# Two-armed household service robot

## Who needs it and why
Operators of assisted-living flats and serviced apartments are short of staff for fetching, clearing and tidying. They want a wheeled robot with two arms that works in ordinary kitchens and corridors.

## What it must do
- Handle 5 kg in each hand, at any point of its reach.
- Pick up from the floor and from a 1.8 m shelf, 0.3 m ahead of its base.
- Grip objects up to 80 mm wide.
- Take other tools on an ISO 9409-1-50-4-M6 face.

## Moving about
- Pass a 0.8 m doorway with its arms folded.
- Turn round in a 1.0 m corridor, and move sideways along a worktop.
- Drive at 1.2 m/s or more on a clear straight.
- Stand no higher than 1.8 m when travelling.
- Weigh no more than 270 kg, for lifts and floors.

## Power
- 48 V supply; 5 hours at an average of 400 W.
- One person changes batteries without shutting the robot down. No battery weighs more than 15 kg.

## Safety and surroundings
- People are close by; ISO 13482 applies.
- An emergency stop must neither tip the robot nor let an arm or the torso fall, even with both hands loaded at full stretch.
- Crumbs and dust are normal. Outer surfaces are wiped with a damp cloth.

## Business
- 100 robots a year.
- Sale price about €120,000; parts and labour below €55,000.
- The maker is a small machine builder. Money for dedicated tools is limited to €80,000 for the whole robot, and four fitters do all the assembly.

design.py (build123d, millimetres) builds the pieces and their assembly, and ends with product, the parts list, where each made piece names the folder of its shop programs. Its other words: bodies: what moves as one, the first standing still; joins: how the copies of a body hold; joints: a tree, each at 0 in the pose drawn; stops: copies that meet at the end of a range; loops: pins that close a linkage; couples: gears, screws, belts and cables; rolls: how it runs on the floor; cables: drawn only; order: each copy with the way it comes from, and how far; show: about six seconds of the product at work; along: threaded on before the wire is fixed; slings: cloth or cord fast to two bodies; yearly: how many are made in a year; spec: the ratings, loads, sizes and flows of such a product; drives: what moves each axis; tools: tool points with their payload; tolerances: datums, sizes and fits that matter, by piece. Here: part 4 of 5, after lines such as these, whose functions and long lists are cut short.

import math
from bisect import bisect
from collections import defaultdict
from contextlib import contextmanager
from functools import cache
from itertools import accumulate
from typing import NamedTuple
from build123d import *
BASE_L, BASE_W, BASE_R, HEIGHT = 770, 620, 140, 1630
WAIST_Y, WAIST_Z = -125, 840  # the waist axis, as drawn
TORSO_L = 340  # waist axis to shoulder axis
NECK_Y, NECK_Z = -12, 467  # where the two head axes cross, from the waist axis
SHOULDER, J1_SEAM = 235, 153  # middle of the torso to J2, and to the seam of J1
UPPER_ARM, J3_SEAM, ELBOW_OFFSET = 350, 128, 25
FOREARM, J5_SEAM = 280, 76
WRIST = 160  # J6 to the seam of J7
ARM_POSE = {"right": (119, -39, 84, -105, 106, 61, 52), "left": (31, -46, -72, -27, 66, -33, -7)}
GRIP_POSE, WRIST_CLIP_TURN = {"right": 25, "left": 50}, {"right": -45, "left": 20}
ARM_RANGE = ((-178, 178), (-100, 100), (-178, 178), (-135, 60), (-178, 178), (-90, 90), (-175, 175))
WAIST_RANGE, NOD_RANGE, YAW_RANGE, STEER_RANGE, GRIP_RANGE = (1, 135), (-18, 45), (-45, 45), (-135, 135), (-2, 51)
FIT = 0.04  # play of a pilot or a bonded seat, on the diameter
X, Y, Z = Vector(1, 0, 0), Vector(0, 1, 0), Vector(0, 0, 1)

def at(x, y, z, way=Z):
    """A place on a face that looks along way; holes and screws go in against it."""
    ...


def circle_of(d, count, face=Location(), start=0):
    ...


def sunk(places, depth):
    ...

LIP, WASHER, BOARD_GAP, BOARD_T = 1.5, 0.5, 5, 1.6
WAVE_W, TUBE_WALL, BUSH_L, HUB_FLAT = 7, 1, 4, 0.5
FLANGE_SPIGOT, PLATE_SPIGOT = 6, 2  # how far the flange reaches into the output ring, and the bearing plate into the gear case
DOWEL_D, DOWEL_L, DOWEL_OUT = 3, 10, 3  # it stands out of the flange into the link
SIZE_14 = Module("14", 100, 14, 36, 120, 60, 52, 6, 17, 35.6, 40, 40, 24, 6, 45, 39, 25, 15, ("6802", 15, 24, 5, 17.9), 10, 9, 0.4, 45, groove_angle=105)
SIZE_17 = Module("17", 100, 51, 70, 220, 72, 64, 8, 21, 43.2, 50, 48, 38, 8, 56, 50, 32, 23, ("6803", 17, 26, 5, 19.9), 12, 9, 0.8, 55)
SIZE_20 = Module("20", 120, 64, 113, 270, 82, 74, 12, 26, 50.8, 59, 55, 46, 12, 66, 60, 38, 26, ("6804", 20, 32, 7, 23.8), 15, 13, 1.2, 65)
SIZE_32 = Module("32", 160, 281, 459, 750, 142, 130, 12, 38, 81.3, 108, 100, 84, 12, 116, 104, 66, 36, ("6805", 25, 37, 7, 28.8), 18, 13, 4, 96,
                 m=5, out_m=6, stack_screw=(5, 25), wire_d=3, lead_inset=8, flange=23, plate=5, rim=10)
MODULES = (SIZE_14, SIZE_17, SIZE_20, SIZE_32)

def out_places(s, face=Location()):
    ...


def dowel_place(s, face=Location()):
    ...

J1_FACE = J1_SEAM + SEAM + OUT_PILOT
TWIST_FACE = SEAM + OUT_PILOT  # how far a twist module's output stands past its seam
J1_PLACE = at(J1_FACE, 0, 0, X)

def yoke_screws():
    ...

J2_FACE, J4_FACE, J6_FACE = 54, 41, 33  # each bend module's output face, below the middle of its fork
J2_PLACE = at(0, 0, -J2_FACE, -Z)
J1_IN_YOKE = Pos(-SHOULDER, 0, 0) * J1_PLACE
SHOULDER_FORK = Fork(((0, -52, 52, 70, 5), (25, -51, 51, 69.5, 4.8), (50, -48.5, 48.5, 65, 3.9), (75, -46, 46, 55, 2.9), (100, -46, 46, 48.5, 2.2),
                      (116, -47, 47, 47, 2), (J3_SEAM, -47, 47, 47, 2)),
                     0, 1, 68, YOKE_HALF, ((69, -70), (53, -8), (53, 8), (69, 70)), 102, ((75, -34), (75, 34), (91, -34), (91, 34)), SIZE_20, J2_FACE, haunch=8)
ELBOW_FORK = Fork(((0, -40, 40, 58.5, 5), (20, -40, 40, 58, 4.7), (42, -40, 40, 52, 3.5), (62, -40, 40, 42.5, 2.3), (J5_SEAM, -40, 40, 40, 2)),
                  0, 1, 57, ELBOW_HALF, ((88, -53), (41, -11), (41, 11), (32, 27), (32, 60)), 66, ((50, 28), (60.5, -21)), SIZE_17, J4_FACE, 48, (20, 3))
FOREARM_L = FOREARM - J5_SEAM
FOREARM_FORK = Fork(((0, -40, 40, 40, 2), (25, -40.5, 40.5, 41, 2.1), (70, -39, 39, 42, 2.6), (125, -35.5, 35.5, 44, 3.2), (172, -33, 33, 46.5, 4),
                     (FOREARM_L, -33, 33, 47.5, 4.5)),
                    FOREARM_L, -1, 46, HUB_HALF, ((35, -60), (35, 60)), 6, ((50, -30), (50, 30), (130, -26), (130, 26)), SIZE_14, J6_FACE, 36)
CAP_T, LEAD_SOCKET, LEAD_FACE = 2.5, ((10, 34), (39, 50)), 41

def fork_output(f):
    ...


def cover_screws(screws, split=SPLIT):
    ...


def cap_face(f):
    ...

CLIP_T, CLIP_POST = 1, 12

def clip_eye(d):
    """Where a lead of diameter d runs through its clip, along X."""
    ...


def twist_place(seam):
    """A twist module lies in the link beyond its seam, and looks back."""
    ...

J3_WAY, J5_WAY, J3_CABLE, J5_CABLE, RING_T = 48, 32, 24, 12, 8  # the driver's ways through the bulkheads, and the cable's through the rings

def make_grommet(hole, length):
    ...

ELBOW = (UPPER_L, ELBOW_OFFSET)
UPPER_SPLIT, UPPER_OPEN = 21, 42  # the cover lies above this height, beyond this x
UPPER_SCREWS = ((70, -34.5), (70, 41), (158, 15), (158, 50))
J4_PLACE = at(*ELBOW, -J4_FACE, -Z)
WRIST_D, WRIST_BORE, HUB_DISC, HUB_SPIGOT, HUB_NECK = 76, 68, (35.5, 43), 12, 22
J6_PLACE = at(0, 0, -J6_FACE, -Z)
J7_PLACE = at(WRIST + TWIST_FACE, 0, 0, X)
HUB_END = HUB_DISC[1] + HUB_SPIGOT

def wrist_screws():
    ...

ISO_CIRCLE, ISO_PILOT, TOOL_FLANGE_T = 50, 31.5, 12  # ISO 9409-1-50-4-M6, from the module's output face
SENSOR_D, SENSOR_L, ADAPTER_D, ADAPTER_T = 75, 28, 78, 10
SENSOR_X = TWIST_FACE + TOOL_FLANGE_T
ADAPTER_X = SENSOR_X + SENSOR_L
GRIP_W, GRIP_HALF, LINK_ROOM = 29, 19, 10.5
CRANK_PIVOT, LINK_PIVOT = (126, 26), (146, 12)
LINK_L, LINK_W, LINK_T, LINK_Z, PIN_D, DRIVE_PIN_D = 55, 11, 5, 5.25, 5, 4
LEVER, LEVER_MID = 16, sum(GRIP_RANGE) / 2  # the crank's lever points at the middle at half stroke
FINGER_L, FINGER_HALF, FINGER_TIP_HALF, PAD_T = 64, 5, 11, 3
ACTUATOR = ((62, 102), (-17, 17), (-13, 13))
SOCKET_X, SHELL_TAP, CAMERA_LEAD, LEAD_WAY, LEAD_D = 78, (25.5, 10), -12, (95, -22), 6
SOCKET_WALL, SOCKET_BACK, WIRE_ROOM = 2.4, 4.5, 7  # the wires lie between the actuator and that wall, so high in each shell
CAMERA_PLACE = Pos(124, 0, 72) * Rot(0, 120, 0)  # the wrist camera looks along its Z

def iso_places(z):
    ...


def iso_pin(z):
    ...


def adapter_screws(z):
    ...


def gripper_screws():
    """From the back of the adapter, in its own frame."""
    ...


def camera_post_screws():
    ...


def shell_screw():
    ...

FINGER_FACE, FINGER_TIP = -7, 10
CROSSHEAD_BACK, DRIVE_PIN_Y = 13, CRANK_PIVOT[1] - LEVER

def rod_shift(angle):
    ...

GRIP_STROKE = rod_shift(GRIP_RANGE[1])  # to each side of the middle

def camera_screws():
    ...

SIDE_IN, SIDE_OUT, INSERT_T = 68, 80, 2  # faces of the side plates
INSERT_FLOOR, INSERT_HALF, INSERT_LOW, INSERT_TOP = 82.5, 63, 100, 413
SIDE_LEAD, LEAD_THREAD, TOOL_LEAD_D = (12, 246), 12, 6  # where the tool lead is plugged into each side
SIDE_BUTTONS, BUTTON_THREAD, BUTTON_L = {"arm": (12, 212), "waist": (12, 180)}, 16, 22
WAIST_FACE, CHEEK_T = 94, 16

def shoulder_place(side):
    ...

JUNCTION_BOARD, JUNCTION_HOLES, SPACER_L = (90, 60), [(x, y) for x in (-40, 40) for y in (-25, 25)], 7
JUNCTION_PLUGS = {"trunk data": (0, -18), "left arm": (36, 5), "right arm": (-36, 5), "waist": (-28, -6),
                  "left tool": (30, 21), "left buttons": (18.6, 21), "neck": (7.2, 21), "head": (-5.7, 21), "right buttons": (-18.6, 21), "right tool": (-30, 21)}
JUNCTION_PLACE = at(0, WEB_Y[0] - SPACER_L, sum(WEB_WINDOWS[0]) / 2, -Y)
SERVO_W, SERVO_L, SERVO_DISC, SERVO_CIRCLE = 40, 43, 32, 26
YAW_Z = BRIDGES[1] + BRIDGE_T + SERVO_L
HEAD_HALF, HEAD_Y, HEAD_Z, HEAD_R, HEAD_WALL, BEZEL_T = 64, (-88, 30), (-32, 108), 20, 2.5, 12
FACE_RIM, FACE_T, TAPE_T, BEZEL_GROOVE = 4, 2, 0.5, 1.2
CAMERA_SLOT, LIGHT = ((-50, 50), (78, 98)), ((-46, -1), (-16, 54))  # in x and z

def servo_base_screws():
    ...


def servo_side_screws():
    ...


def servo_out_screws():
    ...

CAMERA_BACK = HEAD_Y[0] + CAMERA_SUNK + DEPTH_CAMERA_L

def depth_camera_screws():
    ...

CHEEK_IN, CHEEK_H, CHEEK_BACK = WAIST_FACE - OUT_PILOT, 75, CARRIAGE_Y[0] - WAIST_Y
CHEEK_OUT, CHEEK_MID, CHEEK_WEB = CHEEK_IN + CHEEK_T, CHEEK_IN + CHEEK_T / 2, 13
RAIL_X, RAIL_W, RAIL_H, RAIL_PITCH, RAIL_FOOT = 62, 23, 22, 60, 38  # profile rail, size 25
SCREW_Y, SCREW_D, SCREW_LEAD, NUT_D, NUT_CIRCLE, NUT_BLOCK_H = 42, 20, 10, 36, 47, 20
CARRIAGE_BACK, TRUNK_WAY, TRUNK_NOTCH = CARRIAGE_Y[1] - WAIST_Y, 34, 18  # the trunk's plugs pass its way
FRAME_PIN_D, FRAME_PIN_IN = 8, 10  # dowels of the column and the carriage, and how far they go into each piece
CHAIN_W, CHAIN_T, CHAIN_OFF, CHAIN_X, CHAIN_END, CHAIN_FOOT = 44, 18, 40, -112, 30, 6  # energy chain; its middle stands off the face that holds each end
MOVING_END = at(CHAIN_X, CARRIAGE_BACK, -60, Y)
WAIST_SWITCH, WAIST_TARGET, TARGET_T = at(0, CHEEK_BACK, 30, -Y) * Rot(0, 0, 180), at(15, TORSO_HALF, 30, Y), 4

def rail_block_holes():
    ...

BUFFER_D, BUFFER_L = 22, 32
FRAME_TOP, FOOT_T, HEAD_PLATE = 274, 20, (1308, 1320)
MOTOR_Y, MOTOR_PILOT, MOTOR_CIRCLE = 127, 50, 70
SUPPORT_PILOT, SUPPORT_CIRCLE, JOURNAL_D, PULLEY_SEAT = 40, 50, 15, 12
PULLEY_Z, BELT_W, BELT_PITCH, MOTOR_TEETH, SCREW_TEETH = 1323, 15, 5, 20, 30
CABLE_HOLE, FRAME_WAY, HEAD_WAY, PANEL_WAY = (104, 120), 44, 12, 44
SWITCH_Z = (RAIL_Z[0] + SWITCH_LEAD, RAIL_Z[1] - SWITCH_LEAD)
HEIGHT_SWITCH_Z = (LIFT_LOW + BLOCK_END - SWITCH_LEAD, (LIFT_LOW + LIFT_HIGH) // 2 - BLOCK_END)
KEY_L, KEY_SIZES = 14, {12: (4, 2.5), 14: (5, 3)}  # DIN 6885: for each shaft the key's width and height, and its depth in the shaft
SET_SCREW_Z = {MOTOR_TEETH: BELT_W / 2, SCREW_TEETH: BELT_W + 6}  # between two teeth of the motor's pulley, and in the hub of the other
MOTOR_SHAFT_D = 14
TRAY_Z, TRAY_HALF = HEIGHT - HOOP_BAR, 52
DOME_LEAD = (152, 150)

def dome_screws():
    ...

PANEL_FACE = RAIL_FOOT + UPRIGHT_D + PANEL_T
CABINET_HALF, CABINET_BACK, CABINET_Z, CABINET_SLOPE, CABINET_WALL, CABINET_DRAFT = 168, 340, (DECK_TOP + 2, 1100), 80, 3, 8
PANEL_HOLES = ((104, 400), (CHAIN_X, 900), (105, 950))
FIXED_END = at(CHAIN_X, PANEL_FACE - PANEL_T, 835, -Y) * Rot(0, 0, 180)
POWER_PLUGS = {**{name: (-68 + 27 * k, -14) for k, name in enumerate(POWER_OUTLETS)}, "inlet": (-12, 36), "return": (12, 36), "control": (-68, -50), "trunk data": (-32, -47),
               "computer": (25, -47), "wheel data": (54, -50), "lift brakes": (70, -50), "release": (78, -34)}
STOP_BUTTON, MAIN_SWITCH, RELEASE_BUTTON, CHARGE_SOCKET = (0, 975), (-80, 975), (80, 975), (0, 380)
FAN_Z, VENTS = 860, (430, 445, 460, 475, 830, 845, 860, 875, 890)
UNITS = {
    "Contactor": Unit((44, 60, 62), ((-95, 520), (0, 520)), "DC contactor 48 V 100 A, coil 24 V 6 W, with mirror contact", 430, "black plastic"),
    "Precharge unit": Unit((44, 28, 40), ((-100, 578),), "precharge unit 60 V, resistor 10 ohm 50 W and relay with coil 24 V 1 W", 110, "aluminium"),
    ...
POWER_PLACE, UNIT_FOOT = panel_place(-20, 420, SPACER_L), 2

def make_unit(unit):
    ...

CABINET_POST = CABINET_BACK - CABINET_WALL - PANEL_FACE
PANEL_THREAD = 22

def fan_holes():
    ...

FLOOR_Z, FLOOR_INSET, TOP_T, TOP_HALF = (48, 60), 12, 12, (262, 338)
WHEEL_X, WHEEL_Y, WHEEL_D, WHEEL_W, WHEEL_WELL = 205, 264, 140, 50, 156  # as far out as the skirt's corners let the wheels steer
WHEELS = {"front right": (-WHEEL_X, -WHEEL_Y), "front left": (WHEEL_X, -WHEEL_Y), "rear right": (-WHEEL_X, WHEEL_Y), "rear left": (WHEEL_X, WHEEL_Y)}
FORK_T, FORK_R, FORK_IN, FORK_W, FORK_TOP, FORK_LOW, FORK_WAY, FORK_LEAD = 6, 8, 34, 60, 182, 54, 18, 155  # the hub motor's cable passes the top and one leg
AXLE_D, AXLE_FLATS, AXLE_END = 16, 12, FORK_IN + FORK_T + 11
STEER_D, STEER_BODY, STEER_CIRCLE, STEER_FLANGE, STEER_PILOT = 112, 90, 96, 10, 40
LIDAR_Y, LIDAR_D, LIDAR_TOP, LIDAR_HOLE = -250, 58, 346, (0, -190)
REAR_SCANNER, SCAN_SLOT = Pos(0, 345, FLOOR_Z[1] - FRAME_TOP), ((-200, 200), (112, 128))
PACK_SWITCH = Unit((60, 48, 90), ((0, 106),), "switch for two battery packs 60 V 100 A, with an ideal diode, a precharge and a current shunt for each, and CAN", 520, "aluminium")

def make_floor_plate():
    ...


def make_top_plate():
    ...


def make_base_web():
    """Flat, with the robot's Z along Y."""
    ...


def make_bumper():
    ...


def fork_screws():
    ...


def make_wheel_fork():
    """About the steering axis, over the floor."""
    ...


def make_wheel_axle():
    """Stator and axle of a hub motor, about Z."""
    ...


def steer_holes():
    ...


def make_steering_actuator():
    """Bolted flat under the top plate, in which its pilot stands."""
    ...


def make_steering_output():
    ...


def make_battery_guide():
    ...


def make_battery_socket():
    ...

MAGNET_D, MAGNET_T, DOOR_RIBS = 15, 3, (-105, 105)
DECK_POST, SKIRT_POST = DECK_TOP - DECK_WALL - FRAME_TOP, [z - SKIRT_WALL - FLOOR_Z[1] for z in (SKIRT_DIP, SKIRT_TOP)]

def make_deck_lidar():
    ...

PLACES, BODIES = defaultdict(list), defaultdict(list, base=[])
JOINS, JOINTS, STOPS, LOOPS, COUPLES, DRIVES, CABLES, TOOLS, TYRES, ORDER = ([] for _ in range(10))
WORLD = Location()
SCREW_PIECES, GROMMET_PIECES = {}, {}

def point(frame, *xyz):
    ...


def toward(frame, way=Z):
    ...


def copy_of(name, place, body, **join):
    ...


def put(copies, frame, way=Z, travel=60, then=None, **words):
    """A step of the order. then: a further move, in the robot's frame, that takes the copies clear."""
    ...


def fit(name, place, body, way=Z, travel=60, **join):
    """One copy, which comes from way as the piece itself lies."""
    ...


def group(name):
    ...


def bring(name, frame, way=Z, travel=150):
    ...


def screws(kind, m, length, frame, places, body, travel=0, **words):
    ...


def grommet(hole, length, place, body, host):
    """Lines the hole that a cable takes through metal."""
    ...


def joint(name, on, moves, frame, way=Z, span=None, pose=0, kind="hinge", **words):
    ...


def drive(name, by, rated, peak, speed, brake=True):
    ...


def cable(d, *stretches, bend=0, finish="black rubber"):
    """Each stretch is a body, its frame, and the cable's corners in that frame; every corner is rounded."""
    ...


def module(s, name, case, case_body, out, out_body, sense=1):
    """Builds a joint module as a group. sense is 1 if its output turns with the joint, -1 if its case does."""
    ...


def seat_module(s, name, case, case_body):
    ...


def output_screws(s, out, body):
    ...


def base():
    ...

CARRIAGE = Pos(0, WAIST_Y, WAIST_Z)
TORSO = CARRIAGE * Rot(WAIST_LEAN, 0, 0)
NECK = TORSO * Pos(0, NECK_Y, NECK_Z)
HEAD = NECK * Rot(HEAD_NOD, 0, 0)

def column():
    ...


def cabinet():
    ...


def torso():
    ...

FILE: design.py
# ---- arms and grippers
def arm_frames(name):
    """The frame of the torso at this shoulder, and of each of the seven links."""
    steps = (Pos(SHOULDER, 0, 0), WORLD, Pos(J3_SEAM, 0, 0), Pos(*ELBOW, 0), Pos(J5_SEAM, 0, 0), Pos(FOREARM_L, 0, 0), Pos(WRIST, 0, 0))
    frames = [TORSO * shoulder_place(1 if name == "left" else -1)]
    for k, (step, angle) in enumerate(zip(steps, ARM_POSE[name])):
        frames.append(frames[-1] * step * (Rot(0, 0, angle) if k % 2 else Rot(angle, 0, 0)))
    return frames


def upper_clips():
    """Two of the upper arm cover's screws also hold the tool lead"""
    return sunk(cover_screws(UPPER_SCREWS[1::2], UPPER_SPLIT), -CLIP_POST)


def wrist_clip(name):
    return cap_face(FOREARM_FORK) * Rot(0, 0, WRIST_CLIP_TURN[name])


def gripper(name, frame, hand):
    angle, rod = GRIP_POSE[name], f"{name} gripper rod"
    crosshead, sides = frame * Pos(CRANK_PIVOT[0] + rod_shift(angle), 0, 0), (("upper", frame), ("lower", frame * Rot(180, 0, 0)))
    with group(rod):
        actuator = put([copy_of("Gripper actuator", frame, hand), copy_of("Gripper rod", crosshead, rod)], frame)
        head = fit("Crosshead", crosshead, rod, X, 30)
        put([copy_of("Drive pin", crosshead * Pos(0, y, -10), rod, press=head) for y in (-DRIVE_PIN_Y, DRIVE_PIN_Y)], frame, Z, 25)
    for k, (_, half) in enumerate(sides, 1):
        finger_body, down = f"{name} finger {k}", Z if k > 1 else -Z
        crank, link = (half * Pos(*pivot, 0) * Rot(0, 0, angle) for pivot in (CRANK_PIVOT, LINK_PIVOT))
        finger = link * Pos(LINK_L, 0, 0) * Rot(0, 0, -angle)
        with group(finger_body):
            bone = fit("Finger", finger, finger_body)
            fit("Finger pad", finger * at((FINGER_L + FINGER_TIP) / 2, FINGER_FACE, 0, -Y), finger_body, Z, 10, glue=bone)
        for title, bar, body in (("Finger crank", crank, f"{name} crank {k}"), ("Finger link", link, f"{name} link {k}")):
            with group(body):
                plate = fit(title, bar * Pos(0, 0, LINK_Z if k > 1 else -LINK_Z - LINK_T), body)
                put([copy_of("Pivot pin", bar * Pos(0, 0, -18), body, press=plate), copy_of("Finger pin", bar * Pos(LINK_L, 0, -10), body, press=plate)], frame, Z, 40)
            joint(body, hand, body, bar, Z, GRIP_RANGE, angle)
        joint(finger_body, f"{name} link {k}", finger_body, finger)
        LOOPS.append({"between": [f"{name} crank {k}", finger_body], "at": point(crank, LINK_L, 0, 0), "axis": toward(half)})
        LOOPS.append({"between": [f"{name} crank {k}", rod], "type": "slot", "at": point(half, CRANK_PIVOT[0] + rod_shift(angle), DRIVE_PIN_Y, 0), "axis": toward(half),
                      "along": toward(crank * Rot(0, 0, -90 - LEVER_MID), X)})
    with group(f"{name} gripper"):
        fit("Gripper shell", sides[1][1], hand)
        for k in (1, 2):
            for part in ("crank", "link"):
                bring(f"{name} {part} {k}", frame, Z, 40)
            bring(f"{name} finger {k}", frame, Z, 40)
        bring(rod, frame, Z, 40)
        for k, (_, half) in enumerate(sides, 1):
            for title, pivot, body in (("Finger crank", CRANK_PIVOT, f"{name} crank {k}"), ("Finger link", LINK_PIVOT, f"{name} link {k}")):
                pins = BODIES[body][1:]
                plate = copy_of(title, half * Pos(*pivot, -LINK_Z - LINK_T if k > 1 else LINK_Z) * Rot(0, 0, angle), body)
                JOINS.extend([plate, pin, "press"] for pin in pins)
                put([plate], frame, Z, 20)
        put([copy_of(title, half * at(SOCKET_X, GRIP_W, 0, Y), hand) for title, (_, half) in zip(("Blanking plug", "Tool socket"), sides)], frame, Z, 20)
        shell = fit("Gripper shell", frame, hand)
        grommet(LEAD_D, GRIP_HALF - WIRE_ROOM, frame * Pos(*LEAD_WAY, GRIP_HALF), hand, shell)
        for _, half in sides:
            screws("cap", 3, 16, half, [shell_screw()], hand)
        fit("Gripper adapter", frame * at(ADAPTER_X, 0, 0, X), hand, -Z)
        screws("cap", 4, 12, frame * at(ADAPTER_X, 0, 0, X), gripper_screws(), hand)
    with group(f"{name} camera"):
        fit("Camera post", frame, hand)
        fit("Wrist camera", frame * CAMERA_PLACE, hand)
        screws("button", 3, 8, frame * CAMERA_PLACE, camera_screws(), hand)
    joint(f"{name} grip", hand, rod, crosshead, X, (-GRIP_STROKE, GRIP_STROKE), rod_shift(angle), "slide")
    STOPS.extend({"joint": f"{name} grip", "at": end, "between": actuator} for end in JOINTS[-1]["range"])
    drive(f"{name} grip", actuator, 800, 1200, 16)
    sensor_place = frame * at(SENSOR_X, 0, 0, X)
    sensor = fit("Force sensor", sensor_place, hand)
    screws("cap", 6, 16, sensor_place, iso_places(6), hand)
    bring(f"{name} gripper", frame, X, 40)
    screws("cap", 5, 10, frame * at(ADAPTER_X, 0, 0, X), adapter_screws(4), hand)
    bring(f"{name} camera", frame, Z, 40)
    screws("cap", 3, 10, frame, camera_post_screws(), hand)
    TOOLS.append({"on": sensor, "at": point(frame, LINK_PIVOT[0] + LINK_L + FINGER_L / 2, 0, 0), "payload_kg": 5})


def arm(name):
    f = arm_frames(name)
    link = ["torso", *(f"{name} {part}" for part in ("yoke", "shoulder", "upper arm", "elbow", "forearm", "wrist", "hand"))]
    axis = [None, *(f"{name} J{k}" for k in range(1, 8))]
    # For each axis: its module, the links of its case and of its output, and where each lies in them.
    drives = {1: (SIZE_20, 0, J1_PLACE, 1, J1_IN_YOKE), 2: (SIZE_20, 1, J2_PLACE, 2, fork_output(SHOULDER_FORK)),
              3: (SIZE_17, 3, twist_place(0), 2, twist_place(J3_SEAM)), 4: (SIZE_17, 3, J4_PLACE, 4, fork_output(ELBOW_FORK)),
              5: (SIZE_14, 5, twist_place(0), 4, twist_place(J5_SEAM)), 6: (SIZE_14, 6, J6_PLACE, 5, fork_output(FOREARM_FORK)),
              7: (SIZE_14, 6, J7_PLACE, 7, at(TWIST_FACE, 0, 0, X))}
    for k, (s, case, case_place, out, out_place) in drives.items():
        joint(axis[k], link[k - 1], link[k], f[k], X if k % 2 else Z, ARM_RANGE[k - 1], ARM_POSE[name][k - 1])
        along = Vector(toward(f[case] * case_place)).dot(Vector(JOINTS[-1]["axis"]))
        module(s, axis[k], f[case] * case_place, link[case], f[out] * out_place, link[out], round(along) * (out - case))

    def seat(k):
        s, case, case_place, *_ = drives[k]
        seat_module(s, axis[k], f[case] * case_place, link[case])

    def close(k):
        s, _, _, out, out_place = drives[k]
        output_screws(s, f[out] * out_place, link[out])

    with group(f"{name} wrist barrel"):
        fit("Wrist barrel", f[6] * J7_PLACE, link[6])
        seat(7)
        tool_flange = fit("Tool flange", f[7] * drives[7][4], link[7])
        close(7)
        grommet(J5_CABLE, RING_T, f[7] * drives[7][4] * Pos(0, 0, RING_T), link[7], tool_flange)
        fit("Tool dowel", f[7] * drives[7][4] * iso_pin(TOOL_FLANGE_T - 7)[0], link[7], Z, 15, press=tool_flange)
    with group(link[6]):
        fit("Wrist hub", f[6], link[6])
        seat(6)
        bring(f"{name} wrist barrel", f[6], X, 40)
        screws("flat", 3, 8, f[6], wrist_screws(), link[6])
    for k, title, fork, hole in ((5, "Forearm", "Elbow fork", J5_CABLE), (3, "Upper arm", "Shoulder fork", J3_CABLE)):
        with group(link[k - 1]):
            casting = fit(fork, f[k - 1], link[k - 1])
            grommet(hole, RING_T, f[k - 1] * drives[k][4] * Rot(180, 0, 0), link[k - 1], casting)
        with group(link[k]):
            fit(title, f[k], link[k])
            seat(k)
            bring(link[k - 1], f[k - 1], -X, 20)
            close(k)
            if k == 3:
                seat(4)
                bring(link[5], f[4], -Z, 100)
            else:
                bring(link[6], f[6], Z, 100)
            close(k + 1)
    with group(link[1]):
        fit("Shoulder yoke", f[1], link[1])
        seat(2)
    seat(1)
    fit("Shoulder flange", f[1] * J1_IN_YOKE, link[1])
    close(1)
    bring(link[1], f[1], X, 30)
    screws("flat", 4, 12, f[1] * J1_IN_YOKE, yoke_screws(), link[1])
    bring(link[3], f[2], -Z, 100)
    close(2)
    fit("Upper arm cover", f[3], link[3])
    screws("cap", 3, 12, f[3], cover_screws(UPPER_SCREWS[::2], UPPER_SPLIT), link[3], 40)
    put([copy_of("Clip post", f[3] * place, link[3]) for place in sunk(upper_clips(), CLIP_POST)], f[3], Z, 20)
    put([copy_of("Lead clip 6", f[3] * place, link[3]) for place in upper_clips()], f[3], Z, 20)
    screws("cap", 3, 25, f[3], sunk(upper_clips(), -CLIP_T), link[3])
    for k, title, fork in ((2, "Shoulder", SHOULDER_FORK), (4, "Elbow", ELBOW_FORK), (5, "Forearm", FOREARM_FORK)):
        cover = fit(f"{title} cover", f[k], link[k], Z, fork.half + 2)
        if fork is ELBOW_FORK:
            fit("Lead socket", f[k], link[k], Y, 20, glue=cover)
        screws("cap", 3, 12, f[k], cover_screws(fork.screws), link[k], fork.half + 15)
        if fork.cap_d:
            fit(f"{title} cap", f[k] * cap_face(fork) * Pos(0, 0, -CAP_T), link[k], Z, 10)
    screws("flat", 3, 8, f[4], circle_of(*ELBOW_FORK.cap_screws, cap_face(ELBOW_FORK)), link[4])
    fit("Lead clip 6", f[5] * wrist_clip(name), link[5], Z, 10)
    screws("button", 3, 12, f[5], sunk([wrist_clip(name)], -CLIP_T), link[5])
    gripper(name, f[7], link[7])
    return f, link


base()
column()
torso()
ARMS = {name: arm(name) for name in ARM_POSE}
cabinet()

# ---------------------------------------------------------------- cables
# Each cable ends in a plug, at a terminal or in a board's solder holes; the loose plugs are left out, and a harness is drawn as one cable
# The tool lead hangs outside each arm, in loops between its clips. The loop behind the shoulder is 800 long, and the one at the wrist 375, so that every joint reaches its ends.
# Its corners on the torso, before and behind the clips of the upper arm and on the elbow, the ends of its coupling on the wrist, and its corners on the hand:
TOOL_LEAD = {"right": ([(-195, 62, 275), (-235, 210, 285), (-335, 305, 272), (-420, 220, 220)], [(-15, 75, 42)], [(205, 85, 42), (268, 72, 36)],
                       [(-42, 90, -8), (14, 106, -50), (100, 100, -44), (194, 64, -40)], [(50, -8, -66), (82, 28, -88)], [(110, -125, -20), (SOCKET_X, -70, 0)]),
             "left": ([(180, 61, 265), (195, 240, 268), (265, 330, 262), (345, 235, 258)], [(-25, 80, 25)], [(200, 110, 42), (270, 125, 44)], [(-50, 75, 0), (-19, 117, -68), (84, 149, -92), (190, 88, -48)],
                      [(52, 8, -58), (94, 40, -80)], [(15, 35, -80), (65, -65, -50), (SOCKET_X, -78, -10)])}
PLUG_END, COUPLING_L, FUSE_L = GRIP_W + 17, 60, 24
SLACK_R, SLACK_PITCH = 24, 16  # the coil in the wrist barrel, which winds up as J7 turns
# The trunk's cables, three of them power pairs: diameter, place across the energy chain, height in the waist, and lane in the torso.
TRUNK = {"left arm": (6, -15.5, -11.3, -13), "right arm": (6, -9, 11.3, 13), "waist": (6, -2.5, -5, 0), "trunk data": (9, 5.5, 3, 0), "video": (6, 13.5, -4, 10)}
# Each camera has a coaxial cable of its own from the computer, which passes no board. The three run in one sleeve as far as the torso, and part there.
COAX_D, VIDEO_FORK = 2.8, Vector(0, -40, 215)
CHAIN_L = 528


def plugged(board, spot, rise=32):
    """A cable's first two corners: in its plug, and clear of the board's parts."""
    return [point(board, *spot, z) for z in (BOARD_T, rise)]


def from_junction(plug, *corners, rise=32):
    return "torso", TORSO, *plugged(JUNCTION_PLACE, JUNCTION_PLUGS[plug], rise), *corners

def from_power(plug, *corners, rise=45):
    return "base", WORLD, *plugged(POWER_PLACE, POWER_PLUGS[plug], rise), *corners


def through_clip(place):
    """The corners between which the tool lead runs straight through a clip."""
    return [point(place, *clip_eye(TOOL_LEAD_D) + X * x) for x in (-24, -4, 4, 24)]


def rear(s):
    return s.board + BOARD_T


def wire_arm(name, f, link):
    """The bus is a harness of loose cores with a plug for each board. It goes through the hollow twist joints and under the cover of each bend joint, and parts at each link."""
    side = 1 if name == "left" else -1
    j1, j3, j5, j7 = J1_FACE - rear(SIZE_20), rear(SIZE_17) - TWIST_FACE, rear(SIZE_14) - TWIST_FACE, WRIST + TWIST_FACE - rear(SIZE_14)
    j2, j4, j6 = rear(SIZE_20) - J2_FACE, rear(SIZE_17) - J4_FACE, rear(SIZE_14) - J6_FACE
    x4, y4 = ELBOW
    cable(4, from_junction(f"{name} arm", (side * 39, 8, TORSO_L - 18), (side * j1, 8, TORSO_L - 18), rise=36))
    cable(6, ("torso", f[0], (j1, side * 24, 12), (j1 - 17, side * 38, 14), (j1 - 42, side * 38, 14), (j1 - 42, 0, 0), (j1, 0, 0)),
          (link[1], f[1], (-66, 0, 0), (-40, 0, 16), (-40, 0, j2 + 19), (-3, 0, j2 + 19), (-3, 0, j2)))
    cable(6, (link[1], f[1], (6, 6, j2), (6, 6, j2 + 23)), (link[2], f[2], (58, 0, 52), (85, 0, 0)), (link[3], f[3], (j3, 0, 0)))
    fuse = Vector(j3 + 4, 12, 5), Vector(j3 + 4 + FUSE_L, 12, 5)
    cable(9, (link[3], f[3], *fuse), finish="#c0281e plastic")  # the in-line fuse, drawn as a thick length of the harness
    cable(4, (link[3], f[3], fuse[1], fuse[1] + X * 6, (140, 33, 15), (x4 - 31.5, y4 + 6, 15), (x4 - 31.5, y4 + 6, j4 + 12.5), (x4 - 6, y4, j4 + 12.5), (x4 - 6, y4, j4)))
    cable(4, (link[3], f[3], (x4, y4 - 6, j4 + 3)), (link[4], f[4], (20, -3, 46), (50, 0, 46), (50, 0, 0)), (link[5], f[5], (j5, 0, 0)))
    cable(4, (link[5], f[5], (j5, 0, 10), (110, 0, 12), (155, 0, j6 + 4)), (link[6], f[6], (-14, 0, j6 + 4), (10, 0, j6 + 1.5)))
    cable(4, (link[6], f[6], (25, 4, j6 - 1), (25, 4, 12), (j7, 4, 12)))
    coil = [point(Rot(angle, 0, 0), HUB_END + SLACK_PITCH * angle / 360, 0, SLACK_R) for angle in (*range(45, 361, 45), 435)]
    cable(4, (link[6], f[6], (25, -4, j6 - 1), (25, -4, 12), (HUB_DISC[1] + 2, -4, 12), *coil, (j7 - 4, 0, 0)), (link[7], f[7], (SENSOR_X, 0, 0), (SENSOR_X + 16, 0, 4.5)))
    loop, before, behind, elbow, coupling, hand = TOOL_LEAD[name]
    start, end = (Vector(p) for p in coupling)
    way = (end - start).normalized()
    inner, tail, outer = (Vector(side * x, side * SIDE_LEAD[0], SIDE_LEAD[1]) for x in (48, SIDE_IN, 135))
    socket = sum(LEAD_SOCKET[1]) / 2
    cable(4, from_junction(f"{name} tool", (side * 48, 20, 220), inner, tail, rise=23))
    cable(COAX_D, ("torso", TORSO, VIDEO_FORK + X * side * 1.5, (side * 1.5, VIDEO_FORK.Y, SIDE_LEAD[1] - 12), inner - X * side * 16, tail))
    cable(TOOL_LEAD_D, ("torso", TORSO, tail, outer, *loop),
          (link[3], f[3], *before, *(spot for clip in upper_clips() for spot in through_clip(clip)), *behind), (link[4], f[4], (28, 94, socket), (28, LEAD_FACE, socket)), bend=60)
    cable(TOOL_LEAD_D, (link[4], f[4], (16, LEAD_FACE, socket), (16, 68, socket), *elbow), (link[5], f[5], *through_clip(wrist_clip(name))), (link[6], f[6], start - way * 15, start), bend=110)
    cable(TOOL_LEAD_D, (link[6], f[6], start + way * COUPLING_L, start + way * (COUPLING_L + 25)), (link[7], f[7], *hand, (SOCKET_X, -PLUG_END, 0)), bend=110)
    cable(11, (link[6], f[6], start, start + way * COUPLING_L), finish="nickel")  # the lead's break-away coupling with its coaxial contact, drawn as a thick length of it
    arm_button, waist_button = (Vector(side * (INSERT_FLOOR + INSERT_T - BUTTON_L), side * y, z) for y, z in SIDE_BUTTONS.values())
    cable(3, from_junction(f"{name} buttons", arm_button - X * side * 14, arm_button, rise=55))
    cable(2.5, ("torso", TORSO, arm_button - Z * 4, arm_button - Z * 4 - X * side * 12, waist_button - X * side * 12, waist_button))
    cable(3, (link[7], f[7] * CAMERA_PLACE, (CAMERA_LEAD, 0, -11), (CAMERA_LEAD, 0, -28)), (link[7], f[7], (92, LEAD_WAY[1], 62), (*LEAD_WAY, 36), (*LEAD_WAY, -3), (SOCKET_X + 2, LEAD_WAY[1], -3)))
    cable(2.5, (link[7], f[7], (SOCKET_X - 3, SOCKET_BACK - GRIP_W, 3), (SOCKET_X - 3, ACTUATOR[1][0], 3)))


def wire_torso():
    top = YAW_Z - NECK_Z
    cable(4, from_junction("waist", (-34, 15, 110), (-34, 15, 78), (-50, 24, 56), (-54, 22, 20), (WAIST_FACE - rear(SIZE_32), 16, 8)))
    cable(3, from_junction("neck", (48, 15, 270), (48, 15, 304), (30, -10, 312), (SERVO_W / 2, -10, 312), rise=24))
    for d, start, y, end in ((3, from_junction("head", rise=24), -4, ((-12, -4, 8), (-12, 26, 30), (30, 26, 30), (30, 8, 30), (30, 8, SERVO_W / 2))),
                             (COAX_D, ("torso", TORSO, VIDEO_FORK + Y * 2, VIDEO_FORK + (0, 2, 10), (-10, 24, 248)), 4, ((-12, 4, 50), (40, -20, 88), (40, CAMERA_BACK, 88)))):
        cable(d, (*start, (-48, 12 + y, 270), (-48, 12 + y, 310), (-30, NECK_Y + y, 345)), ("neck", NECK, (-12, y, top + 35), (-12, y, -40)), ("head", HEAD, *end))
    cable(2.5, ("head", HEAD, (30, -SERVO_W / 2, 10), (30, -40, 10), (sum(LIGHT[0]) / 2, -55, 20), (sum(LIGHT[0]) / 2, HEAD_Y[0] + 8, 20)))


def wire_trunk():
    """From the power board and the computer through the energy chain and the waist's right hub. The chain and the cables in it are drawn as one cable"""
    (x, z), j1 = PANEL_HOLES[1], J1_FACE - rear(SIZE_20)
    fixed, moving = (Vector(point(end, 0, CHAIN_END / 2, CHAIN_OFF)) for end in (FIXED_END, CARRIAGE * MOVING_END))
    radius = (fixed.Y - moving.Y) / 2
    low = (fixed.Z + moving.Z + math.pi * radius - CHAIN_L) / 2 - radius
    cable(CHAIN_T, ("base", WORLD, fixed, (x, fixed.Y, low)), ("carriage", WORLD, (x, moving.Y, low), moving), bend=radius, finish="black plastic")
    for k, (plug, (d, u, w, lane)) in enumerate(TRUNK.items()):
        y, cheek = PANEL_FACE + 48 + 9 * k, [(-CHEEK_MID, CARRIAGE_BACK + 4, w), (-CHEEK_MID, 76, w), (-124, 42, w), (-124, 0, w)]
        if plug == "video":
            start = "base", WORLD, (UNITS["Computer"].places[0][0] - UNITS["Computer"].size[0] / 2, 240, 835), (x + u, 240, 835)
        else:
            start = from_power(plug, (u - 139, y, 472), (u - 139, y, 730), (x + u, 240, 810), rise=y - PANEL_FACE - SPACER_L)
        cable(d, (*start, (x + u, 240, z), (x + u, fixed.Y, z), fixed + X * u))
        if plug == "video":  # beside the others
            cheek = [(lane - CHEEK_MID, CARRIAGE_BACK + 4, w), (lane - CHEEK_MID, 74, w), (-117.5, 41.5, w), (-117.5, lane, w)]
            end = [(-54, lane, w), (-54, 62, w), (-54, 62, 110), (0, 62, 110), (0, VIDEO_FORK.Y, 110), VIDEO_FORK]
        elif plug == "waist":
            end = [(-62, 0, w), (-55, 0, -24), (WAIST_FACE - rear(SIZE_32) - 2, 0, -38)]
        elif plug == "trunk data":
            end = [(-56, lane, w), (-56, lane, 55), (-42, lane, 100), (-30, -12, 130), *plugged(JUNCTION_PLACE, JUNCTION_PLUGS[plug], 56)[::-1]]
        else:
            side = 1 if plug == "left arm" else -1
            end = [(-56, lane, w), (-56, lane, 55), (-44, lane, 100), (-44, lane - 13, 150), (side * 40, -28, 240), (side * 40, -10, 280), (side * 40, -8, TORSO_L - 18), (side * j1, -8, TORSO_L - 18)]
        cable(d, ("carriage", CARRIAGE, (x + u, moving.Y - WAIST_Y, moving.Z - WAIST_Z), (x + u, moving.Y - WAIST_Y, w), *cheek), ("torso", TORSO, *end), bend=3.2 * d)
    # The waist switch's lead joins the trunk's data cable where that passes the carriage
    cable(3, ("carriage", CARRIAGE, point(WAIST_SWITCH, 16, 0, 5), point(WAIST_SWITCH, 34, 0, 5), (-74, CHEEK_BACK - 5, 5), (-96, CHEEK_BACK - 5, 5)))


def unit_top(title, k=0, u=0, v=0):
    """A terminal on the face of a unit."""
    (x, z), depth = UNITS[title].places[k], UNITS[title].size[2]
    return x + u, PANEL_FACE + depth, z + v


def on_board(plug, u=0):
    return Vector(plugged(POWER_PLACE, POWER_PLUGS[plug])[0]) + X * u


def at_depth(spot, y):
    x, _, z = spot
    return x, y, z


def wire_base():
    def riser(d, u, v, low, way, y, end):
        """Along a way in the base, at (u, v) up through the column's foot and the rear panel, and at the depth y across to a terminal."""
        x, foot, z = CABLE_HOLE[0] + u, CABLE_HOLE[1] + v, PANEL_HOLES[0][1] - v
        cable(d, ("base", WORLD, *way, (x, foot, low), (x, foot, z), (x, y, z), at_depth(end, y), end))

    body, socket, switch = STEER_BODY / 2 - WHEEL_X, FLOOR_Z[1] + 60, FLOOR_Z[1] + PACK_SWITCH.size[2]
    front_face, rear_face = (PACK_SWITCH.places[0][1] + way * PACK_SWITCH.size[0] / 2 for way in (-1, 1))
    for x in (-12, 12):  # each pack's plus; the signal pins of both packs share a cable
        cable(8, ("base", WORLD, (x, 22, socket), (x, 22, 185), (x, 86, 185), (x, 86, switch)))
    cable(4, ("base", WORLD, (0, 36, socket), (0, 36, 138), (0, front_face, 138)))
    riser(8, -13, 5, 217, [(0, 112, switch), (0, 112, 217)], 290, unit_top("Contactor", 1, 8, -18))
    riser(8, -13, -5, 217, [(0, -20, socket), (0, -20, 217)], 250, on_board("return"))
    riser(4, 13, -11, 236, [(0, rear_face, 120), (0, 151, 120), (134, 151, 120), (134, 151, 210), (134, 109, 210)], 312, unit_top("Computer", 0, 68, -52))
    riser(7, -3, 15, 215, [(-body, WHEEL_Y, 215), (45, WHEEL_Y, 215), (45, 142, 215)], 302, on_board("rear wheels"))
    riser(7, -2, -15, 215, [(-body, -WHEEL_Y, 215), (50, -WHEEL_Y, 215), (50, -100, 215)], 268, on_board("front wheels"))
    riser(4, 7, 14, 246, [(-body, WHEEL_Y, 228), (58, WHEEL_Y, 228), (58, 150, 228), (104, 150, 228)], 278, on_board("wheel data"))
    # Each axle's safety harness goes straight to the relay: the lines of four encoders, the stop line and both STO channels.
    for y, v, turn, depth, u in ((WHEEL_Y, 5, 138, 332, -12), (-WHEEL_Y, -5, -100, 324, -2)):
        riser(6, -3, v, 205, [(-body, y, 205), (62, y, 205), (62, turn, 205)], depth, unit_top("Safety relay", 0, u, -42))
        cable(5, ("base", WORLD, (body, y, 242), (-body, y, 242)))
    scanner = point(REAR_SCANNER, 0, -LIDAR_D / 2, FRAME_TOP + 15)
    riser(4, 5, 5, 235, [scanner, (0, 280, scanner[2]), (36, 200, 165), (36, 143, 165), (109, 143, 165), (109, 143, 200)], 326, unit_top("Safety relay", 0, 22, -42))
    riser(4, 7, -14, 240, [(0, LIDAR_Y + LIDAR_D / 2, 295), (*LIDAR_HOLE, 295), (*LIDAR_HOLE, 230), (0, -120, 230)], 319, unit_top("Safety relay", 0, 8, -42))
    riser(3, 14, -4, 236, [(100, BASE_L / 2 - FLOOR_INSET, FLOOR_Z[1] + 1), (100, 350, 90), (54, 200, 178), (54, 149, 178), (126, 149, 178), (126, 149, 215), (126, 116, 215)], 324,
          unit_top("Safety relay", 0, 30, -42))
    riser(4, 14, 6, 246, [(31, SCREW_Y, 246), (148, SCREW_Y, 246), (148, 126, 246)], 332, unit_top("Lift drive", 0, 14, -45))
    for y in (-WHEEL_Y, WHEEL_Y):
        cable(8, ("base", WORLD, (-body, y, 195), (body, y, 195)))
    cable(4, ("base", WORLD, (body, WHEEL_Y, 215), (-50, WHEEL_Y, 215), (-50, -WHEEL_Y, 215), (body, -WHEEL_Y, 215)))
    for name, spot in WHEELS.items():  # from the slip ring, and in at the axle's end
        out = AXLE_END + 23
        cable(7, (f"{name} steering", Pos(*spot, 0), (0, 0, FORK_TOP + 16), (0, 0, FORK_LEAD), (out, 0, FORK_LEAD), (out, 0, WHEEL_D / 2), (AXLE_END, 0, WHEEL_D / 2)), bend=22)


def wire_cabinet():
    def link(d, a, b, y):
        cable(d, ("base", WORLD, a, at_depth(a, y), at_depth(b, y), b))

    def from_back(d, spot, y, end):
        """From a button or switch in the cabinet's back."""
        cable(d, ("base", WORLD, (spot[0], inside, spot[1]), (spot[0], 278, spot[1]), (end[0], 278, 900), (end[0], 290, 790), (end[0], y, 740), (end[0], y, end[2]), end))

    inside = CABINET_BACK - 36
    link(8, unit_top("Contactor", 1, -8, 18), unit_top("Contactor", 0, 8, 18), 285)
    link(8, unit_top("Contactor", 0, 0, -18), on_board("inlet"), 290)
    for u in (-15, 15):
        link(3, unit_top("Contactor", 0, u, -u), unit_top("Precharge unit", 0, u), 270)
    link(6, unit_top("Contactor", 1, 10, -10), unit_top("Fuse block", 0, 10, 8), 276)
    from_back(5, (MAIN_SWITCH[0] - 4, MAIN_SWITCH[1]), 330, unit_top("Fuse block", 0, -20))
    from_back(5, (MAIN_SWITCH[0] + 4, MAIN_SWITCH[1]), 322, unit_top("Converter 24 V", 0, -10, 40))
    (x, z), plug = RELEASE_BUTTON, on_board("release")
    link(4, (MAIN_SWITCH[0], inside, z + 6), (x, inside, z + 6), 268)
    cable(5, ("base", WORLD, (x, inside, z - 3), (x, 280, z - 3), (130, 280, 930), (130, 228, 880), (130, 228, plug.Z), (plug.X, 228, plug.Z), plug))
    from_back(3, STOP_BUTTON, 326, unit_top("Safety relay", 0, 12, 35))
    link(4, unit_top("Converter 24 V", 0, 12, -40), unit_top("Converter 12 V", 0, -12, -40), 310)
    link(4, unit_top("Fuse block", 0, 0, -8), on_board("return"), 262)
    link(4, unit_top("Converter 12 V", 0, 0, 40), unit_top("Computer", 0, 0, -45), 310)
    link(4, unit_top("Converter 24 V", 0, -12, -25), on_board("control", -3), 318)
    link(4, unit_top("Converter 24 V", 0, 0, 0), unit_top("Safety relay", 0, -10, 35), 326)
    link(4, unit_top("Safety relay", 0, -24, -42), on_board("control", 3), 322)
    for v, end in ((-30, unit_top("Contactor", 0, 12, -4)), (-10, unit_top("Contactor", 1, 12, 4)), (10, unit_top("Precharge unit")), (44, unit_top("Lift drive", 0, 8, -20)),
                   (25, unit_top("Computer", 0, 35, -45))):
        link(3, unit_top("Safety relay", 0, 0, v), end, 318)
    link(6, on_board("lift"), unit_top("Lift drive", 0, 0, -40), 328)
    link(3, on_board("lift brakes"), unit_top("Lift drive", 0, -14, -48), 312)
    link(6, unit_top("Computer", 0, 50, -45), on_board("computer"), 331)
    link(3, unit_top("Computer", 0, 65, -35), unit_top("Lift drive", 0, 10, 45), 300)
    link(4, unit_top("Lift drive", 0, -8, 40), unit_top("Braking resistor", 0, 60), 298)
    cable(6, ("base", WORLD, (0, inside, CHARGE_SOCKET[1]), (0, 270, CHARGE_SOCKET[1]), (-36, 275, 440), (-36, 275, 578), (0, 250, 578), unit_top("Fuse block", 0, -10)))
    cable(2.5, ("base", WORLD, (-55, CABINET_BACK - CABINET_WALL - 25, FAN_Z - 40), (-55, 295, FAN_Z - 40), (-85, 310, 705), unit_top("Converter 24 V", 0, 10, 45)))
    x, z = PANEL_HOLES[2]
    cable(7, ("base", WORLD, (x - 5, 240, 735), (x - 5, 240, z - 6), (x - 5, MOTOR_Y, z - 6), (x - 5, MOTOR_Y, 1130), (0, MOTOR_Y, 1130), (0, MOTOR_Y, HEAD_PLATE[0] - 150)))
    for k, height in enumerate(SWITCH_Z):
        cable(3, ("base", WORLD, (x + 3, 215 + 8 * k, 735), (x + 3, 215 + 8 * k, z + 5 * k), (x + 5, 90, z + 5 * k), (x + 5, 90, height), (80, 90, height), (80, RAIL_FOOT + 36, height)))
    for k, height in enumerate(HEIGHT_SWITCH_Z):
        y, relay_top = 98 + 6 * k, UNITS["Safety relay"].places[0][1] + UNITS["Safety relay"].size[1] / 2
        cable(3, ("base", WORLD, (x + 14, 225 - 8 * k, relay_top), (x + 14, 225 - 8 * k, z - 5 * k), (x + 14, y, z - 5 * k), (x + 14, y, height), (80, y, height), (80, RAIL_FOOT + 36, height)))
    cable(4, ("base", WORLD, (80, 230, 850), (x - 5, 230, 850), (x - 5, 230, z + 7), (x - 5, CABLE_HOLE[1] + 20, z + 7), (*CABLE_HOLE, 1100), (*CABLE_HOLE, 1340), (*DOME_LEAD, 1340),
              (*DOME_LEAD, TRAY_Z + 10), (30, DOME_LEAD[1], TRAY_Z + 10), (20, 115, TRAY_Z + 10)))


for side_name, (side_frames, side_links) in ARMS.items():
    wire_arm(side_name, side_frames, side_links)
wire_torso()
wire_trunk()
wire_base()
wire_cabinet()

# ---------------------------------------------------------------- pieces
AL, AL_STRONG, AL_CAST, AL_SHEET = "aluminium 6061-T6", "aluminium 7075-T6", "aluminium A356", "aluminium 5052-H32"
STEEL, SHAFT_STEEL, STAINLESS = "mild steel S235", "steel C45", "stainless steel 304"
SILVER, GREY, PALE, BLACK, DARK = "#c3c8cc paint", "#a9abad paint", "#d9dbdc paint", "#17181b paint", "#101114 plastic"


def made(material, finish, *names):
    return {name: {"folder": name.lower().replace(" ", "_"), "material": material, "finish": finish} for name in names}


def bought(what, finish, grams, *threads, **words):
    return {"bought": what, "finish": finish, "grams": grams, **({"threads": [t for some in threads for t in some]} if threads else {}), **words}


def thread(m, depth, places, male=False, pitch=None):
    pitch = pitch or {3: 0.5, 4: 0.7, 5: 0.8, 6: 1, 8: 1.25, 16: 2}[m]
    return [{"male": male, "d": m, "pitch": pitch, "from": point(place), "to": point(place, 0, 0, -depth)} for place in places]


def post(m, length):
    return bought(f"hexagonal spacer M{m} x {length}, stud and tapped hole, steel", "zinc steel", round(length * m * m / 55),
                  thread(m, 12, [at(0, 0, length)]), thread(m, m, [WORLD], True))


MODULE_GRAMS = {"Gear case": (126, 223, 349, 1570), "Output ring": (70, 130, 210, 1050), "Output seal": (1, 1, 2, 4), "Torque sensor": (30, 46, 64, 215),
                "Flexspline": (8, 12, 18, 50), "Wave generator": (35, 55, 80, 220), "Stator": (65, 160, 280, 1150), "Rotor": (25, 75, 130, 700),
                "Brake": (80, 130, 170, 620), "Brake disc": (10, 12, 20, 24), "Motor encoder": (5, 6, 7, 8), "Output encoder": (2, 2, 3, 3),
                "Read head": (2, 2, 2, 2), "Tube bush": (1, 1, 1, 2)}


def module_pieces(s):
    gear = f"strain wave gear unit size {s.name}, ratio {s.ratio}, hollow, with crossed-roller bearing, lip seal and a fixed torque sensor with amplifier, lead and plug"
    motor = f"frameless servo motor {s.stator_d} x {s.stack}, 48 V {s.watts} W"
    brake = f"spring-applied brake {s.brake_nm} N m, 48 V 8 W, with counter plate and a floating disc on a hub for two flats"
    what = {"Gear case": (gear, "steel"), "Output ring": (gear, "steel"), "Output seal": (gear, "black rubber"), "Torque sensor": (gear, "steel"),
            "Flexspline": (gear, "steel"), "Wave generator": (gear, "steel"), "Stator": (motor, "copper"), "Rotor": (motor, "steel"),
            "Brake": (brake, "blackened steel"), "Brake disc": (brake, "steel"), "Motor encoder": (f"magnetic code ring, 18 bit, bore {s.shaft_d}", "blackened steel"),
            "Output encoder": (f"magnetic code ring, 18 bit, bore {s.tube_d}", "blackened steel"),
            "Read head": (f"twin read head for the code rings {s.motor_code} and {s.output_code}, absolute, 3.3 V, SSI, with lead and plug", "black plastic"),
            "Tube bush": (f"oiled sintered bronze bush {s.tube_d} x {s.bush_d} x {BUSH_L}", "bronze")}
    pieces = {f"{title} {s.name}": bought(*words, MODULE_GRAMS[title][MODULES.index(s)]) for title, words in what.items()}
    pieces[f"Output ring {s.name}"]["threads"] = thread(s.out_m, s.race_back - s.flange, sunk(out_places(s), s.flange))
    pieces[f"Wave washer {s.name}"] = {"bought": f"wave washer for bearing {s.bearing[0]}", "material": "spring steel", "finish": "blackened steel"}
    for side in ("inner", "outer"):
        pieces[f"Bearing {s.bearing[0]} {side} ring"] = {"bought": f"BEARING {s.bearing[0]}"}
    return {**pieces, **made(AL, "aluminium", *(f"{title} {s.name}" for title in ("Motor housing", "Bearing plate"))),
            **made(STAINLESS, "stainless steel", f"Cable tube {s.name}"),
            **made(AL_STRONG, "aluminium", f"Output flange {s.name}"), **made(SHAFT_STEEL, "blackened steel", f"Rotor shaft {s.name}")}


RAIL = "profile rail guide size 25 with two blocks"
BALL_SCREW = f"ball screw {SCREW_D} x {SCREW_LEAD} with flanged nut, ends machined"
SUPPORT = "flanged support unit for ball screws, bore 15, paired angular-contact bearings and lock nut"
LIFT_MOTOR = "servo motor 60 mm, 48 V 400 W, 1.27 N m, with brake and multi-turn absolute encoder"
SCREW_BRAKE = "spring-applied brake 4 N m, 48 V 15 W, with encoder, keyed bore 12"
STEERING = "steering actuator 48 V 100 W with gear, brake, slewing bearing, absolute safety encoder, slip ring 15 A and the drives for itself and a hub motor, with stop input and STO"
HUB_MOTOR = "geared hub motor wheel 140 x 50, 48 V 350 W, elastic polyurethane tread, with parking brake 6 N m and safety encoder"
HEAD_SERVO = "geared servo actuator 24 V 20 W, 3 N m, with absolute encoder, CAN FD and a termination switch"
GRIP_ACTUATOR = "linear servo actuator 24 V 20 W, 800 N, stroke 16, self-locking screw, CAN FD with termination"
HYBRID = "keyed break-away panel socket 10 mm, screened, with a coaxial contact 50 ohm and four pins 3 A"
PANEL_PART = thread(PANEL_THREAD, 12, [WORLD], True, 1)

PIECES = {
    **{name: piece for s in MODULES for name, piece in module_pieces(s).items()},
    **made(AL_CAST, SILVER, "Shoulder yoke", "Shoulder fork", "Upper arm", "Elbow fork", "Forearm", "Wrist hub"),
    **made(AL, SILVER, "Shoulder barrel", "Shoulder flange", "Wrist barrel"),
    **made("PA12", SILVER, "Shoulder cover", "Upper arm cover", "Elbow cover", "Forearm cover"),
    **made(AL_SHEET, SILVER, "Elbow cap", "Forearm cap"),
    **made(AL_STRONG, "aluminium", "Tool flange"),
    **made(AL, BLACK, "Gripper adapter", "Gripper shell", "Finger", "Neck", "Column head", "Hoop"),
    **made(AL_STRONG, BLACK, "Finger crank", "Finger link", "Crosshead"),
    **made("rubber NBR", "black rubber", "Finger pad"),
    **made("PA12", BLACK, "Camera post", "Neck liner", "Top cap", "Lidar tray", "Fairing nose", "Left fairing cheek", "Right fairing cheek"),
    **made("PA12", DARK, "Door rib"),
    **made("PA12", GREY, "Chest shell", "Belly shell", "Upper back shell", "Lower back shell", "Head shell", "Head bezel"),
    **made("ABS", GREY, "Waist cap"),
    **made("ABS", DARK, "Upper side insert", "Lower side insert", "Chest trim", "Visor", "Deck", "Cabinet", "Cabinet trim", "Column plate"),
    **made("ABS", PALE, "Front skirt", "Rear skirt", "Battery door", "Waist badge"),
    **made("acrylic", DARK, "Face window"),
    **made(AL, "aluminium", "Left torso side", "Right torso side", "Torso bridge", "Torso web", "Waist cheek", "Waist idler", "Nut block", "Column foot", "Column upright",
           "Carriage", "Battery guide"),
    **made("aluminium 6063-T6", BLACK, "Left column side", "Right column side"),
    **made(AL_SHEET, BLACK, "Apron", "Rear panel"),
    **made(STEEL, BLACK, "Floor plate", "Top plate", "Base web", "Wheel fork", "Waist target"),
    **made("FR4", "green plastic", "Power board", "Junction board", *(f"Drive board {s.board_d}" for s in MODULES)),
    "Flange dowel": {"bought": f"ISO2338 {DOWEL_D}x{DOWEL_L}"},
    "Tool dowel": {"bought": "ISO2338 6x10"},
    "Frame dowel": {"bought": f"ISO2338 {FRAME_PIN_D}x{2 * FRAME_PIN_IN}"},
    **{f"Key {shaft}": bought(f"parallel key DIN 6885 A {width} x {width} x {KEY_L}", "steel", 2, material="steel") for shaft, (width, _) in KEY_SIZES.items()},
    "Pivot pin": {"bought": f"ISO2338 {PIN_D}x36"},
    "Finger pin": {"bought": f"ISO2338 {PIN_D}x20"},
    "Drive pin": {"bought": f"ISO2338 {DRIVE_PIN_D}x20"},
    "Axle nut": {"bought": f"ISO4035 M{AXLE_D}"},
    "Motor nut": {"bought": "ISO4032 M5"},
    "Door magnet": {"bought": f"MAGNET {MAGNET_D}x{MAGNET_T}"},
    "Board spacer": {"bought": f"spacer sleeve 5 x 2.7 x {BOARD_GAP}", "material": "brass", "finish": "brass"},
    "Spacer": {"bought": f"spacer sleeve 6 x 3.2 x {SPACER_L}", "material": "brass", "finish": "brass"},
    "Clip post": {"bought": f"spacer sleeve 6 x 3.2 x {CLIP_POST}", "material": "brass", "finish": "nickel"},
    "Lead clip 6": bought(f"lined P-clip for a {TOOL_LEAD_D} mm cable, hole M3", "stainless steel", 1.7, material="stainless steel"),
    "Side socket": bought(f"{HYBRID}, thread M12 x 1, with its plug", "nickel", 16, thread(LEAD_THREAD, 7, [WORLD], True, 1)),
    "Socket nut": bought("panel nut M12 x 1", "nickel", 2, thread(LEAD_THREAD, 3, [at(0, 0, 3)], pitch=1)),
    "Side button": bought("hold-to-run push button 16 mm, flush, 60 V 3 A", "black plastic", 12, thread(BUTTON_THREAD, 12, [WORLD], True, 1)),
    "Button nut": bought("panel nut M16 x 1", "nickel", 3, thread(BUTTON_THREAD, 3, [at(0, 0, 3)], pitch=1)),
    "Chain end": bought(f"end bracket with cable clamps for an energy chain {CHAIN_W} x {CHAIN_T}", "black plastic", 35),
    **{f"Bearing 6810 {side} ring": bought("deep-groove ball bearing 6810, 50 x 65 x 7", "steel", 26) for side in ("inner", "outer")},
    "Force sensor": bought("six-axis force sensor 75 mm, 500 N, 48 V 2 W, CAN FD with termination, ISO 9409-1-50-4-M6", "stainless steel", 290, thread(5, 7, adapter_screws(SENSOR_L))),
    "Gripper actuator": bought(GRIP_ACTUATOR, "black plastic", 120),
    "Gripper rod": bought(GRIP_ACTUATOR, "steel", 18, thread(5, 8, [at(-CROSSHEAD_BACK, 0, 0, -X)], True)),
    "Tool socket": bought(f"{HYBRID}, with its plug", "nickel", 16),
    "Lead socket": bought(f"{HYBRID}, angled, moulded onto its lead", "black plastic", 9),
    **GROMMET_PIECES,
    "Blanking plug": bought("blanking plug for the panel socket", "black plastic", 2),
    "Wrist camera": bought("depth camera 42 x 42 x 23, 12 V 2 W, supply and GMSL2 video on one coaxial cable", "black plastic", 60, thread(3, 5, sunk(camera_screws(), 4))),
    "Depth camera": bought("depth camera 100 x 20 x 25, 12 V 3 W, supply and GMSL2 video on one coaxial cable", "black plastic", 85, thread(3, 6, sunk(depth_camera_screws(), 3))),
    "Window tape": {"bought": f"double-sided foam tape, {TAPE_T} thick and 4 wide", "material": "foam", "finish": "black rubber"},
    "Light panel": bought("status light panel 45 x 70, 24 V 2 W", "#e6d820 plastic", 25),
    "Head servo": bought(HEAD_SERVO, "black plastic", 150, thread(3, 7, servo_base_screws() + servo_side_screws())),
    "Head servo output": bought(HEAD_SERVO, "aluminium", 18, thread(3, 7, servo_out_screws())),
    "Rail": bought(RAIL, "steel", 2400),
    "Rail block": bought(RAIL, "steel", 510, thread(6, 9, rail_block_holes())),
    "Lift buffer": bought(f"polyurethane buffer {BUFFER_D} x {BUFFER_L} with steel sleeve", "#c8a24a plastic", 22),
    "Limit switch": bought("inductive limit switch 24 V, flat, range 6 mm", "#e0b400 plastic", 20),
    "Height switch": bought("inductive safety switch 24 V, flat, range 6 mm, PL e, with two monitored outputs", "#e0b400 plastic", 20),
    "Waist switch": bought("inductive safety switch 24 V, flat, range 6 mm from its upper face, PL e, with two monitored outputs", "#e0b400 plastic", 20),
    "Ball screw": bought(BALL_SCREW, "steel", 2450),
    "Ball nut": bought(BALL_SCREW, "steel", 340),
    "Screw support": bought(SUPPORT, "blackened steel", 240),
    "Screw support ring": bought(SUPPORT, "steel", 55),
    "Screw brake": bought(SCREW_BRAKE, "blackened steel", 750),
    "Screw brake disc": bought(SCREW_BRAKE, "steel", 90),
    "Lift motor": bought(LIFT_MOTOR, "black paint", 1650),
    "Lift motor shaft": bought(LIFT_MOTOR, "steel", 150),
    **{title: bought(f"toothed pulley HTD 5M, {teeth} teeth, {BELT_W} wide, with keyway", "aluminium", 2 * teeth, thread(4, 6, [at(bore / 2 + 6, 0, SET_SCREW_Z[teeth], X)]))
       for title, teeth, bore in (("Motor pulley", MOTOR_TEETH, MOTOR_SHAFT_D), ("Screw pulley", SCREW_TEETH, PULLEY_SEAT))},
    "Lift belt": bought(f"toothed belt HTD 295-5M-{BELT_W}", "black rubber", 18, material="rubber"),
    "Lower bellows": bought("pleated way cover 292 wide, coated fabric", "#17181b fabric", 420, material="fabric"),
    "Upper bellows": bought("pleated way cover 292 wide, coated fabric", "#17181b fabric", 380, material="fabric"),
    "Dome lidar": bought("360 degree dome lidar, 12 V 7 W", "#2a2c30 plastic", 265, thread(3, 7, sunk(dome_screws(), 4))),
    "Deck lidar": bought("safety laser scanner, 24 V 4 W", "black plastic", 300),
    "Rear scanner": bought("safety laser scanner, 24 V 4 W, with its fan set to 160 degrees", "black plastic", 300),
    **{title: bought(unit.bought, unit.finish, unit.grams) for title, unit in {**UNITS, "Pack switch": PACK_SWITCH}.items()},
    "Stop button": bought("emergency stop button 22 mm, two opening contacts, 24 V", "red plastic", 60, PANEL_PART),
    "Main switch": bought("latching push switch 22 mm, 60 V 20 A", "stainless steel", 40, PANEL_PART),
    "Release button": bought("hold-to-run push button 22 mm with guard ring, 60 V 20 A", "#e0b400 plastic", 40, PANEL_PART),
    "Charge socket": bought("charging socket 22 mm, 60 V 30 A, keyed, with cap", "black plastic", 45, PANEL_PART),
    "Panel nut": bought("panel nut M22 x 1", "nickel", 6, thread(PANEL_THREAD, 4, [at(0, 0, 4)], pitch=1)),
    "Fan": bought("fan 120 x 25, 24 V 4 W", "black plastic", 160, thread(4, 10, fan_holes())),

    "Cabinet post": post(4, CABINET_POST),
    "Deck post": post(5, DECK_POST),
    **{f"Skirt post {length}": post(5, length) for length in SKIRT_POST},
    "Steering actuator": bought(STEERING, "dark grey paint", 1900, thread(8, STEER_FLANGE, steer_holes())),
    "Steering output": bought(STEERING, "steel", 330, thread(5, 12, sunk(fork_screws(), FORK_T))),
    "Wheel axle": bought(HUB_MOTOR, "steel", 1900, thread(AXLE_D, AXLE_END - FORK_IN, [at(0, 0, side * AXLE_END, Z * side) for side in (1, -1)], True)),
    "Wheel": bought(HUB_MOTOR, "#3a3b3d rubber", 1500),
    "Battery": bought("lithium iron phosphate battery 48 V 1.15 kWh, with management board on CAN, fuse, thermistor and steel front plate", "dark grey paint", 14400, material="steel"),
    "Battery socket": bought("blind-mate battery connector for two packs, each with two contacts 60 V 100 A and four signal pins", "black plastic", 380),
    "Bumper": bought("rubber safety edge with contact strip, 24 V", "black rubber", 650, material="rubber"),
    **SCREW_PIECES,
}


def flange_tolerances(s):
    """The dowel's hole is held to the spigot, so that both go into the output ring at once."""
    r = (s.flange_spigot - FIT) / 2
    return {"general": "ISO 2768-mK", "datums": [[r + 1, 0, -s.flange], [r, 0, -s.flange - FLANGE_SPIGOT / 2]],
            "features": [{"at": point(dowel_place(s)[0], 0, 0, -s.flange / 2), "position": 0.04}]}


def move(seconds, arms=None, grip=None, steering=None, **goals):
    """A step of the show. arms: the seven angles of the left arm, which the right one mirrors."""
    values = {name.replace("_", " "): goal for name, goal in goals.items()}
    for name, drawn in ARM_POSE.items():
        for k, (angle, start) in enumerate(zip(arms or (), drawn), 1):
            mirror_image = angle if k % 2 == 0 else 180 * (k in (1, 7)) - angle
            values[f"{name} J{k}"] = (angle if name == "left" else mirror_image) - start
        if grip is not None:
            values[f"{name} grip"] = round(rod_shift(grip) - rod_shift(GRIP_POSE[name]), 2)
    if steering:
        values.update({f"{name} steering": steering for name in WHEELS})
    return {"move": values, "seconds": seconds}


def copies(name, part):
    return [place * part for place in PLACES[name]]


if __name__ == "__main__":
    assembly = Compound(children=[
        *copies("Floor plate", make_floor_plate()),  # Floor plate
        *copies("Base web", make_base_web()),  # Base web
        *copies("Top plate", make_top_plate()),  # Top plate
        *copies("Grommet 44x12", make_grommet(44, 12)),  # Grommet 44x12
        *copies("Bumper", make_bumper()),  # Bumper
        *copies("Battery socket", make_battery_socket()),  # Battery socket
        *copies("Pack switch", make_unit(PACK_SWITCH)),  # Pack switch
        *copies("Rear scanner", make_deck_lidar()),  # Rear scanner
        *copies("Battery guide", make_battery_guide()),  # Battery guide
        *copies("Steering actuator", make_steering_actuator()),  # Steering actuator
        *copies("Steering output", make_steering_output()),  # Steering output
        *copies("Wheel fork", make_wheel_fork()),  # Wheel fork
        *copies("Grommet 18x6", make_grommet(18, 6)),  # Grommet 18x6
        *copies("Wheel axle", make_wheel_axle()),  # Wheel axle
